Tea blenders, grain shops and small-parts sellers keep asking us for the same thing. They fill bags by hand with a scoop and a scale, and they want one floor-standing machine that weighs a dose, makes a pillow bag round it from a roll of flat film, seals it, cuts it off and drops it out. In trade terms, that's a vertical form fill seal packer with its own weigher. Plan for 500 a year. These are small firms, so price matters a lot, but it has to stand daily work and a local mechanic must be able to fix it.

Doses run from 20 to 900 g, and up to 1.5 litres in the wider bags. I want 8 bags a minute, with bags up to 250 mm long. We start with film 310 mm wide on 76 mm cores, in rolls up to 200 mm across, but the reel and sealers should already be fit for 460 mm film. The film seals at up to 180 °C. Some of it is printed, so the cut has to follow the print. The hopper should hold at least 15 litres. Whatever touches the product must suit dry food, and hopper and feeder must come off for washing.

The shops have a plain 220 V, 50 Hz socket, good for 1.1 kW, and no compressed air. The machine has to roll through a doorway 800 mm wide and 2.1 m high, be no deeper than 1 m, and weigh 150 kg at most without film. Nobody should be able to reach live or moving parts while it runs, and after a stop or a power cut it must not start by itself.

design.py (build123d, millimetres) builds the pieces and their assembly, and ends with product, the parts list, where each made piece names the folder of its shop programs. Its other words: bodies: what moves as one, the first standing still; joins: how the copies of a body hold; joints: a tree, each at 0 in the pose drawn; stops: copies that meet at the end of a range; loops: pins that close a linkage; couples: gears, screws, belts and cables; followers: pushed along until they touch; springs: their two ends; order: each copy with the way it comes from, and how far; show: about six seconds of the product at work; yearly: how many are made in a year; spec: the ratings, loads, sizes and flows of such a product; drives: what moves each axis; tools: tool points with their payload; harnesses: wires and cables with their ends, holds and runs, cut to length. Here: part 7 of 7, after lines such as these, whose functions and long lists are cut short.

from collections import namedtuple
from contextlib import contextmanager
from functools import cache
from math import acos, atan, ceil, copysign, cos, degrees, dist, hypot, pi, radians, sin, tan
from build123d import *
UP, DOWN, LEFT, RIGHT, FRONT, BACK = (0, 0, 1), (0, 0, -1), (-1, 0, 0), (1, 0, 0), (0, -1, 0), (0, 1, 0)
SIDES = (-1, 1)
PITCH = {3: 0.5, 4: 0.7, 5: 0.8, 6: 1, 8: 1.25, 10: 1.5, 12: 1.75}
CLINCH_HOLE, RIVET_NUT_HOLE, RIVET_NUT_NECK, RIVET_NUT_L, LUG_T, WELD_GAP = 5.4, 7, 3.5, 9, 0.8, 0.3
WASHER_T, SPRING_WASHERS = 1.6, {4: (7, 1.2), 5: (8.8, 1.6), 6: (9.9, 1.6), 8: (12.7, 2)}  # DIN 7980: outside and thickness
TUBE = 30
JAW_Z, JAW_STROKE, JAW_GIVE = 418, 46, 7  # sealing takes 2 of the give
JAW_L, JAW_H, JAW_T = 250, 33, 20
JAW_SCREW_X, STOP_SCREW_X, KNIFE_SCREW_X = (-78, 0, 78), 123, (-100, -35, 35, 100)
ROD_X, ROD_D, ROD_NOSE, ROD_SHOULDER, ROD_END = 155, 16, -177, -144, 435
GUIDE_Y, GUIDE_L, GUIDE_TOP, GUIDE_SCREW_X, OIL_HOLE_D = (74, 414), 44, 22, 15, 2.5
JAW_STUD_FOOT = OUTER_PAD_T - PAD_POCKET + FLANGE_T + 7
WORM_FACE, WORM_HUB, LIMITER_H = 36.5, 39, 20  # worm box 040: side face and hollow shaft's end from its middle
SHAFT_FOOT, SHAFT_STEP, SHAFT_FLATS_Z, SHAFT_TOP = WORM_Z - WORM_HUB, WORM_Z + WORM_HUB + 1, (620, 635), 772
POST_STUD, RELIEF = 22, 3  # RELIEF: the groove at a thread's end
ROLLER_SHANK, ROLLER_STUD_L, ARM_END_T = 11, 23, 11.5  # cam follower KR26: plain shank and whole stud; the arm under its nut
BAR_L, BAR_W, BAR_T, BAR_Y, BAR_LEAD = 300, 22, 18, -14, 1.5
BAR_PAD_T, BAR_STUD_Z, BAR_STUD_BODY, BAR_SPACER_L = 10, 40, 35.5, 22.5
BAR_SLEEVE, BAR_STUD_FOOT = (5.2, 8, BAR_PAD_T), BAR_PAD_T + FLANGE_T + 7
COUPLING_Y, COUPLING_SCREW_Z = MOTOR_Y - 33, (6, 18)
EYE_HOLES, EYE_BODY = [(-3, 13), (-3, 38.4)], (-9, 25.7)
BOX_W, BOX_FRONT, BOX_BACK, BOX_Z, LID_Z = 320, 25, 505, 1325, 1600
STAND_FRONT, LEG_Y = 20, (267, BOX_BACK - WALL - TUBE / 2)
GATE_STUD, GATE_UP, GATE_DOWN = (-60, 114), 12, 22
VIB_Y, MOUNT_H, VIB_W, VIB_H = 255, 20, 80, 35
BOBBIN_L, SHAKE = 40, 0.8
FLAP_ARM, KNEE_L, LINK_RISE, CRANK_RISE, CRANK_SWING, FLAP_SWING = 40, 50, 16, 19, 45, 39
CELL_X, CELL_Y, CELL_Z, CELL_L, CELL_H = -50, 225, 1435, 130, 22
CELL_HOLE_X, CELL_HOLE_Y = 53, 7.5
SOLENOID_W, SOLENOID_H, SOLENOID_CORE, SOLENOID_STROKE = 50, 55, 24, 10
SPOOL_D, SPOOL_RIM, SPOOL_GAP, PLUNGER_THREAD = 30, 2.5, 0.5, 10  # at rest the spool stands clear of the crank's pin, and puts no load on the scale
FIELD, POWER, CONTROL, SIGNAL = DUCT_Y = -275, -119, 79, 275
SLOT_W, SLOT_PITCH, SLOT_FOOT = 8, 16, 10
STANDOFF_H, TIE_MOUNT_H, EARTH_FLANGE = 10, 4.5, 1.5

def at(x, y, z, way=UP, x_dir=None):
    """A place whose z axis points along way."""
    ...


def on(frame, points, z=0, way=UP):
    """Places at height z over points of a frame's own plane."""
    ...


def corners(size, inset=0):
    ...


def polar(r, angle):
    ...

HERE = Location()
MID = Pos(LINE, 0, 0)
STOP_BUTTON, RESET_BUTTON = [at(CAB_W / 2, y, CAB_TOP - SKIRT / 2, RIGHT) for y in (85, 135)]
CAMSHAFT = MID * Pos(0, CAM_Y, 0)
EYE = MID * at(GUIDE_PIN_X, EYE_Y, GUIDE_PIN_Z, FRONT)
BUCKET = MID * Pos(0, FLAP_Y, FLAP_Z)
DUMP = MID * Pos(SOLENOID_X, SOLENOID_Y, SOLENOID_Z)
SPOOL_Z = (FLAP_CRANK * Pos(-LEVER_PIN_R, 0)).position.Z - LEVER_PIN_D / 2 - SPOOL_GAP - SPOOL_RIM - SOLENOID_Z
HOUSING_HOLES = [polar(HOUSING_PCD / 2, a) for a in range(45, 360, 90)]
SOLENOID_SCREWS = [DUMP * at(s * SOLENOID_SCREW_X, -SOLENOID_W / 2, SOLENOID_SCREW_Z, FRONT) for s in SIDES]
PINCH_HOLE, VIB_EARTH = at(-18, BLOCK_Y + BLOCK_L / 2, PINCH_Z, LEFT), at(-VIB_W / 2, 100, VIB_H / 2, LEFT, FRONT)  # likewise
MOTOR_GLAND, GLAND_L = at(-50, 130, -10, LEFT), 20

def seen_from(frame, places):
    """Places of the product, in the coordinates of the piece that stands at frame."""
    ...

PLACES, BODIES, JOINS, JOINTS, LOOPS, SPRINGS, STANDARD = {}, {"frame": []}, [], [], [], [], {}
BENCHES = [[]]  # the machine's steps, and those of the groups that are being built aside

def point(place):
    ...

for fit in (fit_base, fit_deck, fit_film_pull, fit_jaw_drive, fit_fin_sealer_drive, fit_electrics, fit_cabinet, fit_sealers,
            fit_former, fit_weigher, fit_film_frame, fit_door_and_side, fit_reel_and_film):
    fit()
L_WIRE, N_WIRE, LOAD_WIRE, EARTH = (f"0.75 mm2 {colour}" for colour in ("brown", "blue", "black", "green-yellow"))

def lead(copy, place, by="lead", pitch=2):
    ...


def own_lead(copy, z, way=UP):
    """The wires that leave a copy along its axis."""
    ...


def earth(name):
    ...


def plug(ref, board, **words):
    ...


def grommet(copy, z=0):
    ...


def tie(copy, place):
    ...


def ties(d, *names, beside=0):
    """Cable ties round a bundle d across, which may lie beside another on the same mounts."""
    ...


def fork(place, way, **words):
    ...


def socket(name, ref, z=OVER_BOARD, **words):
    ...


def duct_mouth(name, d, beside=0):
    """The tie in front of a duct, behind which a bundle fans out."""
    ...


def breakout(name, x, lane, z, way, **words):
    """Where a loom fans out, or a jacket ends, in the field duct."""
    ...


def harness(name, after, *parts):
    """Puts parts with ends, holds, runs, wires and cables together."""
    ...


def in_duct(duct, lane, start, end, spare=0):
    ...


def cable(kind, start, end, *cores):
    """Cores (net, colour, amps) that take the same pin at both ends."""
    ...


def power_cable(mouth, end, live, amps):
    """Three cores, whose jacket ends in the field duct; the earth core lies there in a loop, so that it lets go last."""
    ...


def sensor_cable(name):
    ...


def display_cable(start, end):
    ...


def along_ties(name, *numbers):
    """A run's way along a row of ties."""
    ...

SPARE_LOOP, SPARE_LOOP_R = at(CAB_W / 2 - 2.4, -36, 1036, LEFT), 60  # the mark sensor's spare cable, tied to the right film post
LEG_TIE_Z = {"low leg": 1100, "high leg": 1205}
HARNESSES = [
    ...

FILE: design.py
    harness("Weigher link", "@weigher", *power_cable(breakout("duct", -2 * SLOT_PITCH, 10, SLOT_FOOT, RIGHT, by="strip"), "jacket", "L", 0.5), {
        "ends": {"packer": plug("J2", "Control board-1"), "weigher": plug("J3", "Weigher board-1", fitted_in_place=True), "earth": earth("weigher earth"),
                 "mains": plug("J1", "Weigher board-1", fitted_in_place=True, keyed="coding keys"), "jacket": fork([160, 443, 1362], UP, by="strip")},
        "holds": {**ties(6, "duct end", "rear edge 1", "rear edge 2", "rear edge 3"), **ties(11, "rear edge 4", "rear 1", "rear 2", "rear 3"),
                  "cover": grommet("Grommet-1"), "floor": grommet("Floor grommet-1"),
                  **{name: tie("Stand leg-4", MID * Pos(BOX_W / 2 - TUBE - 6, LEG_Y[1] - 8, z)) for name, z in LEG_TIE_Z.items()}},
        "runs": [{"via": ["duct", 118, "duct end"], "in": "Duct-1"},
                 ["duct end", 150, *along_ties("rear edge", 1, 2, 3, 4), 150, *along_ties("rear", 1, 2, 3), 140, "cover",
                  135, "low leg", 105, "high leg", 138, "floor", 35, "jacket"],
                 ["packer", 150, "rear edge 4"], ["floor", 150, [175, 425, 1385], [180, 385, 1388], "weigher"],
                 ["jacket", 70, [161, 428, 1388], "mains"], ["jacket", 130, [150, 448, 1392], [124, 440, 1392], [122, 418, 1352], "earth"]],
        "cables": [cable("4x0.5 cable", "packer", "weigher", ("DRIVES>+24V", "brown", 2), ("0V", "white", 2), ("READY", "black", 0), ("DUMP", "grey", 0))],
        "wires": [["L", "jacket.1", "mains.2", L_WIRE, 0.5], ["N", "jacket.2", "mains.1", N_WIRE, 0.5], ["PE", "jacket.3", "earth.1", EARTH]]}),
    harness("Controls", "Nut M8-4", *[in_duct(SIGNAL, 4.5 * k - 3, duct_mouth("signal duct", 10), socket(f"{name} plug", ref, **words)) for k, (name, ref, words) in enumerate((
        ("stop", "J5", {}), ("lamp", "J7", {}), ("mark", "J8", {"keyed": "black housing", "fitted_in_place": True}),
        ("home", "J9", {"keyed": "blue housing"}), ("display", "J10", {})))], {
        "ends": {"mark": lead("Mark sensor-1", EYE * Pos(*EYE_BODY) * at(-3, 15.5, 5.5, BACK)), "home": own_lead("Proximity sensor-1", -76, DOWN),
                 "lamp": own_lead("Pilot lamp-1", -20, DOWN), "display": plug("J1", "Display board-1"),
                 "stop": lead("Stop button case-1", STOP_BUTTON * at(0, 0, -40, DOWN), "ferrule", 10),
                 "reset": lead("Reset button case-1", RESET_BUTTON * at(0, 0, -40, DOWN), "ferrule", 10)},
        "holds": {"panel": grommet("Lead grommet-3"), **ties(8, "cover side", "front right", "front middle", "front left"),
                  **ties(4.4, "shelf", "beam rear", "beam front", "beam side", "cover edge"), "post": tie("Film post-2", SPARE_LOOP * at(SPARE_LOOP_R, 0, 0, FRONT))},
        "runs": [["mark", 140, [146, -40, 1022], [178, -2, 994], "cover edge", 120, [286, 22, 1000], "post", 355,
                  *[point(SPARE_LOOP * Pos(*polar(SPARE_LOOP_R, -a))) for a in range(45, 240, 45)], [255, -48, 960], [210, -28, 951], "panel"],
                 ["panel", 128, [185, 35, 926], "front right", 131, "front middle", 135, "front left", 140, "signal duct"],
                 ["stop", 135, "cover side"], ["reset", 145, [215, 135, 935], "cover side"], ["cover side", 122, "front right"],
                 ["display", 120, "signal duct"], ["lamp", 110, "signal duct"],
                 ["home", 120, [30, 240, 668], "shelf", 150, "beam rear", 76, "beam front", 75, "beam side", 135, "signal duct"]],
        "cables": [sensor_cable("mark"), sensor_cable("home"), display_cable("display plug", "display"),
                   cable("2x0.25 cable", "stop plug", "stop", ("+24V", "brown", 0.14), ("STOP", "white", 0.14)),
                   {"kind": "2x0.25 cable", "from": "stop plug", "to": "reset", "cores": [["SAFE", "3", "1", "brown", 0.14], ["RUN", "4", "2", "white", 0.14]]}],
        "wires": [["+24V", "lamp plug.1", "lamp.1", "AWG24 red", 0.02], ["LAMP", "lamp plug.2", "lamp.2", "AWG24 black", 0.02]]}),
    harness("Door earth", "@side panel", {
        "ends": {"stile": earth("stile earth"), "door": earth("door earth")},
        "runs": [["stile", 225, [-275, 440, 590], [-272, 415, 500], "door"]],
        "wires": [["PE", "stile.1", "door.1", "1.5 mm2 flex green-yellow"]]}),
    harness("Side earth", "@side panel", {
        "ends": {"stile": earth("right earth"), "side": earth("side earth")},
        "runs": [["stile", 420, [280, 452, 480], [276, 428, 435], [280, 403, 480], "side"]],  # long enough to stand the panel on the floor
        "wires": [["PE", "stile.1", "side.1", "1.5 mm2 flex green-yellow"]]}),
    harness("Cover earth", "@top cover and stand", {
        "ends": {"rear": earth("upper earth"), "cover": earth("cover earth")},
        "runs": [["rear", 130, "cover"]],
        "wires": [["PE", "rear.1", "cover.1", "1.5 mm2 flex green-yellow"]]}),
]


# ---------------------------------------------------------------- The product

def made(material, finish, *names, **words):
    return {name: {"folder": name.lower().replace(" ", "_"), "material": material, "finish": finish, **words} for name in names}


def bought(name, what, finish, grams, material="steel", **words):
    return {name: {"bought": what, "finish": finish, "material": material, "grams": grams, **words}}


def tapped(places, d, depth, pitch=None):
    return [{"male": False, "d": d, "pitch": pitch or PITCH[d], "from": point(place), "to": point(place * Pos(0, 0, -depth))} for place in places]


def threaded(d, z0, z1, pitch=None):
    return [{"male": True, "d": d, "pitch": pitch or PITCH[d], "from": [0, 0, z0], "to": [0, 0, z1]}]


STAINLESS, MILD, C45, ALUMINIUM = "stainless steel 304", "mild steel S235", "steel C45", "aluminium 6061-T6"
CASTER = "swivel castor 75 with brake, M12 stem, 60 kg"
GEARMOTOR = "worm gearbox 040, 80:1, with torque limiter set to 16 N m, and brake motor 220 V 120 W 1400 rpm with thermal protector"
STEPPER = "stepper motor NEMA 23 x 56, 24 V 2.8 A, 1.2 N m"
SOLENOID = "push solenoid 50 x 50 x 55, 24 V 40 W at 25 % duty, stroke 10, 20 N at the start and 45 N at the end, with return spring"
POWER_SWITCH, STOP = "two-pole rocker switch 30 x 22, 250 V 16 A", "emergency stop button 22, 250 V 6 A"
RESET = "push button 22, normally open, 250 V 6 A"
INTERLOCK = "door interlock switch with sprung plunger, stem M12 x 1, 250 V 5 A"
HINGE, LATCH, TOGGLE = "weld-on lift-off hinge 46", "flush slide latch 46 x 28, sprung", "toggle latch 74, over centre"
THIN_BEARING = "sealed ball bearing 6815, 75 x 95 x 10"
HANDLE, FOLLOWER = "L handle 90 with boss, detents and stops", "cam follower KR26"

PIECES = {
    **made(STAINLESS, "stainless steel", "Base rail", "Rail cap", "Tube cap", "Cross tube", "Caster boss", "Floor", "Front panel", "Rear panel", "Side panel", "Door stop",
           "Top cover", "Top rib", "Bag slide", "Left former half", "Right former half", "Former bracket", "Forming fork", "Guide pin", "Film post", "Post sleeve", "Bolt sleeve", "Post shim",
           "Film arm", "Left reel post", "Right reel post", "Film rod", "Film roller", "Stand runner", "Stand bearer", "Stand tie", "Stand front tie", "Stand leg",
           "Weigher floor", "Weigher front wall", "Weigher rear wall", "Lid", "Hopper side", "Hopper end", "Hopper bracket", "Flow gate", "Funnel front",
           "Funnel back", "Funnel side", "Trough", "Trough end", "Bucket side", "Bucket front", "Bucket back", "Bucket hanger", "Flap", "Flap pin",
           "Spring post", "Lever pin", "Solenoid bracket", "Flap rib", "Flap lever", "Flap link", "Flap crank", "Crank bearer", "Crank post", "Knee pin", "Pivot boss",
           "Plunger spool", "Case front wall", "Case rear wall", "Lead bracket", "Jaw sleeve", "Bar sleeve"),
    **made(STAINLESS, "#3f4345 paint", "Door"),
    **made(MILD, "grey paint", "Foot bar", "Upright", "Beam", "Inner plate", "Vibrator base"),
    **made(MILD, "zinc steel", "Yoke", "Push plate", "Connecting rod", "Rocker", "Link", "Bar holder", "Home flag", "End washer",
           "Swing tail", "Leaf clamp", "Armature", "Pin plate", "Torque arm", "Bush keeper"),
    **made(C45, "zinc steel", "Crossbar"),
    **made("free-cutting steel 11SMnPb30", "zinc steel", "Bar spacer", "Cam spacer", "Drive spacer", "Jaw stop"),
    **made("galvanised steel DX51D", "zinc steel", "Electric plate", "Door switch bracket", "Gear guard"),
    **made(C45, "steel", "Camshaft", "Drive shaft", "Idler shaft"),
    **made("alloy steel 42CrMo4", "steel", "Wrist pin", "Link pin", "Rocker post", "Arm post", "Swing pin"),
    **made(C45, "blackened steel", "Jaw cam", "Eccentric"),
    **made("alloy steel 42CrMo4", "blackened steel", "Seal cam", "Pull gear", "Pull wheel"),
    **made("hardened shaft steel", "steel", "Jaw rod"),
    **made(C45, "chrome", "Spindle"),
    **made(C45, "blackened steel", "Cross jaw", threads=tapped([at(x, JAW_T, 0, BACK) for x in JAW_SCREW_X], 6, 8)),
    **made(C45, "zinc steel", "Jaw stud", threads=threaded(6, -JAW_STUD_FOOT, -4)),
    **made(C45, "zinc steel", "Bar stud", threads=threaded(5, -BAR_STUD_FOOT, -4)),
    **made(C45, "zinc steel", "Pinch stud", threads=threaded(6, -13, -RELIEF)),
    **made(ALUMINIUM, "aluminium", "Fixed block", threads=tapped([PINCH_HOLE], 6, 15)),
    **made(ALUMINIUM, "aluminium", "Seal bar", threads=tapped([at(-BAR_W, 0, s * BAR_STUD_Z, LEFT) for s in SIDES], 5, 8.5)),
    **made(ALUMINIUM, "aluminium", "Deck", "Shelf", "Lower housing", "Upper housing", "Guide block", "Seal arm", "Swing block", "Motor pillar",
           "Motor plate", "Sensor clamp", "Core holder", "Core cup", "Brake collar", "Trough bar", "Magnet riser", "Cell stand"),
    **made(ALUMINIUM, "black anodised aluminium", "Jaw carrier"),
    **made("stainless steel 420", "steel", "Knife"),
    **made("mica sheet", "#4a4843 plastic", "Inner insulator", "Outer insulator", "Bar insulator"),  # phenolic laminate would age above 150 C
    **made("spring steel", "steel", "Jaw spring", "Return spring", "Arm spring", "Bar spring", "Pinch spring", "Brake spring", "Leaf spring"),
    **made("stainless spring steel 301", "stainless steel", "Flap spring"),
    **made("acetal (POM)", "black plastic", "Roller bush", "Brake washer", "Thrust washer"),
    **made("ABS", "white plastic", "Keypad bezel"),
    **made("PC", "#1f7fd0 plastic", "Keypad fascia"),
    **made("PC", "clear", "Board hood"),
    **made("foam", "black rubber", "Hood gasket"),
    **made("aluminium 5052-H32", "#5c5866 paint", "Rating plate"),
    **made("FR4", "green plastic", "Display board", "Control board", "Weigher board"),
    **made("electrical steel M400-50A", "steel", "Magnet core"),
    **made("PA12", "black plastic", "Bobbin"),
    **made("copper winding", "copper", "Magnet coil"),
    **made("insulation winding", "#d8b83a plastic", "Coil wrap"),
    **bought("Caster stem", CASTER, "zinc steel", 80, threads=threaded(12, 0, 20)),
    **bought("Caster fork", CASTER, "zinc steel", 200),
    **bought("Caster wheel", CASTER, "#c0201c plastic", 110, "rubber PU"),
    **bought("Gearmotor case", GEARMOTOR, "#5a7fa8 paint", 7300, "aluminium", threads=tapped(on(HERE, HOUSING_HOLES, WORM_FACE), 6, 14) + tapped([MOTOR_GLAND], 12, 10, 1.5)),
    **bought("Cable gland", "cable gland M12 x 1.5", "black plastic", 4, "PA6", threads=threaded(12, -8, 0, 1.5)),
    **bought("Gearmotor output", GEARMOTOR, "steel", 550),
    **bought("Torque bush", "bonded rubber bush 12 x 22 x 10", "black rubber", 8, "rubber NR"),
    **bought("Stepper case", STEPPER, "black paint", 680),
    **bought("Stepper shaft", STEPPER, "steel", 20),
    **bought("Coupling", "beam coupling 8 x 12, 25 long", "aluminium", 28, "aluminium", threads=tapped([at(12.5, 0, z, RIGHT) for z in COUPLING_SCREW_Z], 4, 6.5)),
    **bought("Solenoid case", SOLENOID, "zinc steel", 700, threads=tapped(seen_from(DUMP, SOLENOID_SCREWS), 4, 7)),
    **bought("Solenoid plunger", SOLENOID, "steel", 170, threads=threaded(6, SPOOL_Z, SPOOL_Z + PLUNGER_THREAD)),
    **bought("Cam roller stud", FOLLOWER, "steel", 22, threads=threaded(10, ROLLER_SHANK, ROLLER_STUD_L, 1)),
    **bought("Cam roller", FOLLOWER, "steel", 37),
    **bought("Linear bush", "linear bush LM16UU-OH, with seals and an oil hole", "steel", 70),
    **bought("Carrier bush", "bronze linear bush with graphite plugs, size LM16: 16 x 28 x 37, with ring grooves", "bronze", 115, "phosphor bronze"),
    **bought("Bore circlip", "circlip DIN 472 28 x 1.2", "blackened steel", 1.8, "spring steel", flexible=True),
    **bought("Shaft circlip", "circlip DIN 471 28 x 1.5", "blackened steel", 2.9, "spring steel", flexible=True),
    **bought("Bush 12", "wrapped plain bush 12 x 14 x 10", "bronze", 3, "phosphor bronze"),
    **bought("Arm bush", "wrapped plain bush 12 x 14 x 15", "bronze", 4.5, "phosphor bronze"),
    **bought("Bearing 6815 inner", THIN_BEARING, "steel", 65),
    **bought("Bearing 6815 outer", THIN_BEARING, "steel", 85),
    **bought("Bush 8", "wrapped plain bush 8 x 10 x 6", "bronze", 1.3, "phosphor bronze"),
    **bought("Jaw bush", "bronze bush with graphite plugs 16 x 24 x 12", "bronze", 24, "phosphor bronze"),
    **bought("Flap bush", "flanged dry-running polymer bush 6 x 8 x 4, food grade", "#3a6fc0 plastic", 0.2, "acetal (POM)"),
    **bought("Snap ring", "snap ring SW 20", "blackened steel", 1, "spring steel", flexible=True),
    **bought("Metal lock nut", "all-metal lock nut ISO 7042 M6", "stainless steel", 2.4, STAINLESS, threads=tapped([Pos(0, 0, 6)], 6, 6)),
    **{name: piece for d in (3, 4, 5) for name, piece in bought(f"P clip {d}", f"stainless P-clip {d} with silicone liner, 250 C", "stainless steel", 2.5, STAINLESS).items()},
    **bought("Cam key", "parallel key DIN 6885 6 x 6 x 20", "steel", 5),
    **bought("Drive key", "parallel key DIN 6885 6 x 6 x 50", "steel", 14),
    **bought("Wheel key", "parallel key DIN 6885 3 x 3 x 10", "steel", 0.7),
    **bought("Wheel washer", "heavy washer DIN 7349 5.3 x 15 x 2", "zinc steel", 2.4),
    **bought("Pinch washer", "heavy washer DIN 7349 6.4 x 17 x 3", "zinc steel", 4.6),
    **bought("Post washer", "large washer ISO 7093 8.4 x 24 x 2", "stainless steel", 6.3, STAINLESS),
    **{name: piece for d, grams in zip(SPRING_WASHERS, (0.2, 0.5, 0.6, 1.2))
       for name, piece in bought(f"Spring washer {d}", f"spring lock washer DIN 7980 {d}", "zinc steel", grams, "spring steel").items()},
    **bought("Grease nipple", "grease nipple DIN 71412 A M6", "zinc steel", 2.5, threads=threaded(6, -5.5, 0)),
    **bought("Rivet nut", "rivet nut M5, small countersunk head", "stainless steel", 1.5, STAINLESS, set=True,
             threads=tapped([Pos(0, 0, -RIVET_NUT_NECK)], 5, RIVET_NUT_L - RIVET_NUT_NECK)),
    **bought("Yoke pin", "spring pin ISO 8752 5 x 24", "blackened steel", 2.3),
    **bought("Flag pin", "spring pin ISO 8752 3 x 8", "blackened steel", 0.3),
    **bought("Weld stud", "weld stud M5 x 12", "stainless steel", 2, STAINLESS, threads=threaded(5, 0, 12)),
    **bought("Trough stud", "weld stud M5 x 30", "stainless steel", 4.5, STAINLESS, threads=threaded(5, 0, 30)),
    **bought("Jaw heater", "cartridge heater 6 x 250, 220 V 200 W", "stainless steel", 35),
    **bought("Bar heater", "cartridge heater 8 x 250, 220 V 150 W", "stainless steel", 60),
    **bought("Thermocouple", "screw-in thermocouple M6, type K", "stainless steel", 3.3, threads=threaded(6, -6, 0)),
    **bought("Thermal cut-out", "screw-in thermal cut-out M6, 250 C, 250 V 10 A", "brass", 5, "brass", threads=threaded(6, -6, 0)),
    **bought("Lead bush", "slit silicone lead bush 12 x 7 x 8", "white rubber", 0.7, "silicone"),
    **bought("Proximity sensor", "inductive sensor M12 x 1, 24 V", "chrome", 35, threads=threaded(12, -70, 0, 1)),
    **bought("Door switch case", INTERLOCK, "black plastic", 45, "PA6", threads=threaded(12, -8, 6.5, 1)),
    **bought("Door switch plunger", INTERLOCK, "stainless steel", 7),
    **bought("Mark sensor", "print mark sensor 24 V", "black plastic", 25, "ABS"),
    **bought("Load cell", "single-point load cell 5 kg, 130 x 30 x 22", "aluminium", 170, "aluminium",
             threads=tapped(on(HERE, corners((2 * CELL_HOLE_X, 2 * CELL_HOLE_Y)), CELL_H), 6, CELL_H)),
    **bought("Rubber mount", "vibration mount 20 x 20, M6 stud and nut", "black rubber", 20, "rubber NR",
             threads=threaded(6, MOUNT_H, MOUNT_H + 10) + tapped([at(0, 0, 0, DOWN)], 6, 8)),
    **bought("Lead grommet", "rubber grommet 16 x 6 for 1.2 sheet", "black rubber", 2, "rubber"),
    **bought("Jaw grommet", "rubber grommet 16 x 8 for 1.2 sheet", "black rubber", 2, "rubber"),
    **bought("Earth stud", "earthing weld stud M5 with flange", "stainless steel", 2.4, STAINLESS, threads=threaded(5, EARTH_FLANGE, 11)),
    **bought("Tie mount", "self-adhesive cable tie mount 19 x 19", "white plastic", 0.6, "PA6"),
    **bought("Grommet", "rubber grommet 16 x 12 for 1.2 sheet", "black rubber", 1.5, "rubber"),
    **bought("Floor grommet", "rubber grommet 16 x 12 for 3 sheet", "black rubber", 2, "rubber"),
    **bought("Case grommet", "rubber grommet 10 x 4.5 for 1.2 sheet", "black rubber", 0.8, "rubber"),
    **bought("Door buffer", "self-adhesive EPDM foam strip 10 x 5, 470 long", "black rubber", 4, "foam"),
    **bought("Warning label", "self-adhesive warning label 120 x 78", "#d9cd20 plastic", 4, "PVC"),
    **bought("Tube plug", "ribbed plug for square tube 30 x 30 x 2", "black plastic", 5, "HDPE"),
    **bought("Hinge pin half", HINGE, "stainless steel", 20, STAINLESS),
    **bought("Hinge eye half", HINGE, "stainless steel", 14, STAINLESS),
    **bought("Latch case", LATCH, "black plastic", 12, "PA6"),
    **bought("Latch slider", LATCH, "black plastic", 6, "PA6"),
    **bought("Toggle base", TOGGLE, "stainless steel", 10, STAINLESS),
    **bought("Toggle lever", TOGGLE, "stainless steel", 18, STAINLESS),
    **bought("Toggle keeper", "keeper for toggle latch 74", "stainless steel", 2, STAINLESS),
    **bought("Lever boss", HANDLE, "chrome", 50, "zinc", threads=threaded(16, -20, 0, 1.5)),
    **bought("Lever handle", HANDLE, "chrome", 150, "zinc"),
    **bought("Switch case", POWER_SWITCH, "black plastic", 14, "PA6"),
    **bought("Switch rocker", POWER_SWITCH, "black plastic", 2, "PA6"),
    **bought("Stop button case", STOP, "yellow plastic", 25, "PA6", threads=threaded(22, -14, 0, 1)),
    **bought("Stop button nut", "ring nut M22 x 1", "black plastic", 2, "PA6", threads=tapped([Pos(0, 0, 6)], 22, 6, 1)),
    **bought("Stop button head", STOP, "red plastic", 12, "PA6"),
    **bought("Reset button case", RESET, "black plastic", 25, "PA6", threads=threaded(22, -14, 0, 1)),
    **bought("Reset button head", RESET, "blue plastic", 3, "PA6"),
    **bought("Pilot lamp", "snap-in pilot lamp 8, 24 V", "white plastic", 3, "PC"),
    **bought("Mains inlet", "snap-in C14 inlet with 6.3 A fuse, 250 V", "black plastic", 18, "PA6"),
    **bought("Key membrane", "membrane keypad, 2 x 5 keys", "#e8c550 plastic", 5, "PET"),
    **bought("Red display", "LED display 36 x 15, 4 digits, red", "#5a1220 plastic", 5, "PC"),
    **bought("Green display", "LED display 23 x 14, 3 digits, green", "#0d5548 plastic", 3, "PC"),
    **bought("Board spacer", "nylon spacer 3.2 x 6 x 3", "white plastic", 0.1, "PA6"),
    **bought("DIN rail", "DIN rail 35 x 7.5, 280 long", "zinc steel", 95),
    **bought("Duct", "slotted wiring duct 40 x 60, 280 long", "grey plastic", 65, "PVC"),
    **bought("Duct cover", "cover for wiring duct 40, 280 long", "grey plastic", 30, "PVC"),
    **bought("Breaker", "two-pole circuit breaker 230 V 6 A", "light grey plastic", 200, "PA6"),
    **bought("Contactor", "modular contactor 230 V 20 A, coil 24 V", "light grey plastic", 200, "PA6"),
    **bought("Solid state relay", "solid-state relay 230 V 10 A on heat sink", "black plastic", 150, "PA6"),
    **bought("Power supply", "rail power supply 24 V 100 W", "dark grey plastic", 270, "PC"),
    **bought("Terminal", "rail terminal block 2.5, 500 V 24 A, grey", "#9a9c98 plastic", 8, "PA6"),
    **bought("Neutral terminal", "rail terminal block 2.5, 500 V 24 A, blue", "#2f6fc0 plastic", 8, "PA6"),
    **bought("Earth terminal", "rail earth terminal block 2.5, green-yellow", "#7fb238 plastic", 11, "PA6"),
    **bought("Fuse terminal", "rail terminal block with carrier and slow fuse, 250 V 2.5 A", "black plastic", 19, "PA6"),
    **bought("End stop", "end stop for DIN rail", "dark grey plastic", 12, "PA6"),
    **{name: piece for ways in (2, 3, 4, 6) for name, piece in bought(f"Jumper {ways}", f"plug-in jumper for {ways} terminal blocks, 24 A", "red plastic", 0.4 * ways, "copper").items()},
    **bought("Stepper driver", "stepper driver 24 V 4.2 A", "black paint", 230, "aluminium"),
    **bought("Film roll", "roll of packaging film, 310 wide, core 76", "#ebe6d6 plastic", 7600, "PP", prop=True),
    **bought("Film web", "packaging film, unwound", "clear", 15, "PP", prop=True, flexible=True),
    **bought("Film shoulder", "packaging film, curling", "clear", 5, "PP", prop=True, flexible=True),
    **bought("Film tube", "packaging film, formed", "clear", 13, "PP", prop=True, flexible=True),
    **{f"Bearing {size} {ring}": {"bought": f"BEARING {size}"} for size in (6001, 6204) for ring in ("inner", "outer")},
    "Standoff": {"bought": f"STANDOFF M3x{STANDOFF_H}"},
    **STANDARD,
}

product = {
    "name": "Vertical form fill seal packer with vibratory weigher",
    "yearly": 500,
    "pieces": PIECES,
    "bodies": BODIES,
    "joins": JOINS,
    "joints": JOINTS,
    "loops": LOOPS,
    "springs": SPRINGS,
    "couples": [{"follows": "idler wheel", "drive": "film pull", "ratio": -1, "between": ["Pull gear-1", "Pull gear-2"]}],
    "followers": [{"joint": "left arm", "between": ["Cam roller-1", "Seal cam-1"], "toward": -1},
                  {"joint": "right arm", "between": ["Cam roller-2", "Seal cam-2"], "toward": -1},
                  {"joint": "jaw give", "between": ["Cross jaw-2", "Cross jaw-1"], "toward": -1},
                  {"joint": "bar give", "between": ["Seal bar-1", "Seal bar-2"], "toward": -1},
                  {"joint": "wheel swing", "between": ["Swing tail-1", "Eccentric-1"], "toward": -1},
                  {"joint": "door switch", "between": ["Door switch plunger-1", "Door-1"], "toward": 1}],
    "stops": [{"joint": "gate", "at": end, "between": ["Flow gate-1", "Weld stud-1"]} for end in (-GATE_DOWN, GATE_UP)] + [
        {"joint": "jaw give", "at": 0, "between": ["Washer M6-6", "Crossbar-1"]},
        {"joint": "jaw give", "at": JAW_GIVE, "between": ["Outer insulator-1", "Jaw stop-1"]},
        {"joint": "bar give", "at": 0, "between": ["Washer M6-1", "Bar holder-1"]},
        *[{"joint": "flap crank", "at": end, "between": ["Flap crank-1", "Crank post-2"]} for end in (0, CRANK_SWING)]],
    # The camshaft needs 10 N m; the torque limiter passes 16 of the worm box's 28
    "drives": [{"joint": "camshaft", "by": ["Gearmotor case-1", "Gearmotor output-1"], "rated": 16, "peak": 18, "speed": 105, "brake": True},
               {"joint": "film pull", "by": ["Stepper case-1", "Stepper shaft-1"], "rated": 0.85, "peak": 1.2, "speed": 573, "brake": False},
               {"joint": "dump", "by": ["Solenoid case-1", "Solenoid plunger-1"], "rated": 20, "peak": 45, "speed": 100, "brake": False},
               {"joint": "trough", "by": ["Magnet coil-1", "Armature-1"], "rated": 39, "peak": 110, "speed": 250, "brake": False}],
    "tools": [{"on": "Flap-1", "at": point(BUCKET * Pos(0, -48, -60)), "payload_kg": 1}],
    "harnesses": HARNESSES,
    "order": BENCHES[0],
    "show": [{"move": {"film pull": 573, "reel": 110, "film roller": 917, "trough": SHAKE}, "seconds": 1.2},
             {"move": {"camshaft": 180, "trough": -SHAKE}, "seconds": 1.75, "steady": True},
             {"move": {"dump": SOLENOID_STROKE, "trough": 0}, "seconds": 0.4},
             {"move": {"dump": 0}, "seconds": 0.4},
             {"move": {"camshaft": 360}, "seconds": 1.75, "steady": True}],
    "spec": {"size": [660, 895, 1900], "volts": 220, "watts": 950,  # the width is over the film posts, without bolt heads and brake pedals
             "grams": 120000,
             "hot": {f"{heater}-{k}": 200 for heater in ("Jaw heater", "Bar heater") for k in (1, 2)},  # the sealers' highest setting; the sheaths run hotter
             "flows": [{"of": "grease", "in": point(guide * Pos(0, 0, GUIDE_TOP + 9)), "out": point(guide * Pos(0, 0, ROD_D / 2 + 1.5)), "bore": 2} for guide in PLACES["Guide block"]],
             "work": [{"drive": "camshaft", "by": "motor", "out": "inner jaw", "travel": JAW_STROKE, "newtons": 620, "rated": 16000}],
             "loads": [{"on": "Lid-1", "newtons": 170, "way": DOWN}, {"on": "Spindle-1", "newtons": 150, "way": DOWN}, {"joint": "camshaft", "newton_metres": 28}],
             "mates": [["Motor plate-1", "NEMA 23 mount"], ["Torque arm-1", "worm box 040 drive"], ["Lower housing-1", "housing seat 6204"],
                       ["Upper housing-1", "housing seat 6204"], ["Camshaft-1", "shaft seat 6204"], ["Seal cam-1", "keyed hub 20"],
                       ["Camshaft-1", "keyed shaft 18", point(CAMSHAFT * Pos(0, 0, SHAFT_STEP)), DOWN],
                       ["Jaw rod-1", "rod LM16"], ["Guide block-1", "bush seat LM16"], ["Fixed block-1", "housing seat 6001"], ["Top cover-1", "22 hole"]]},
}
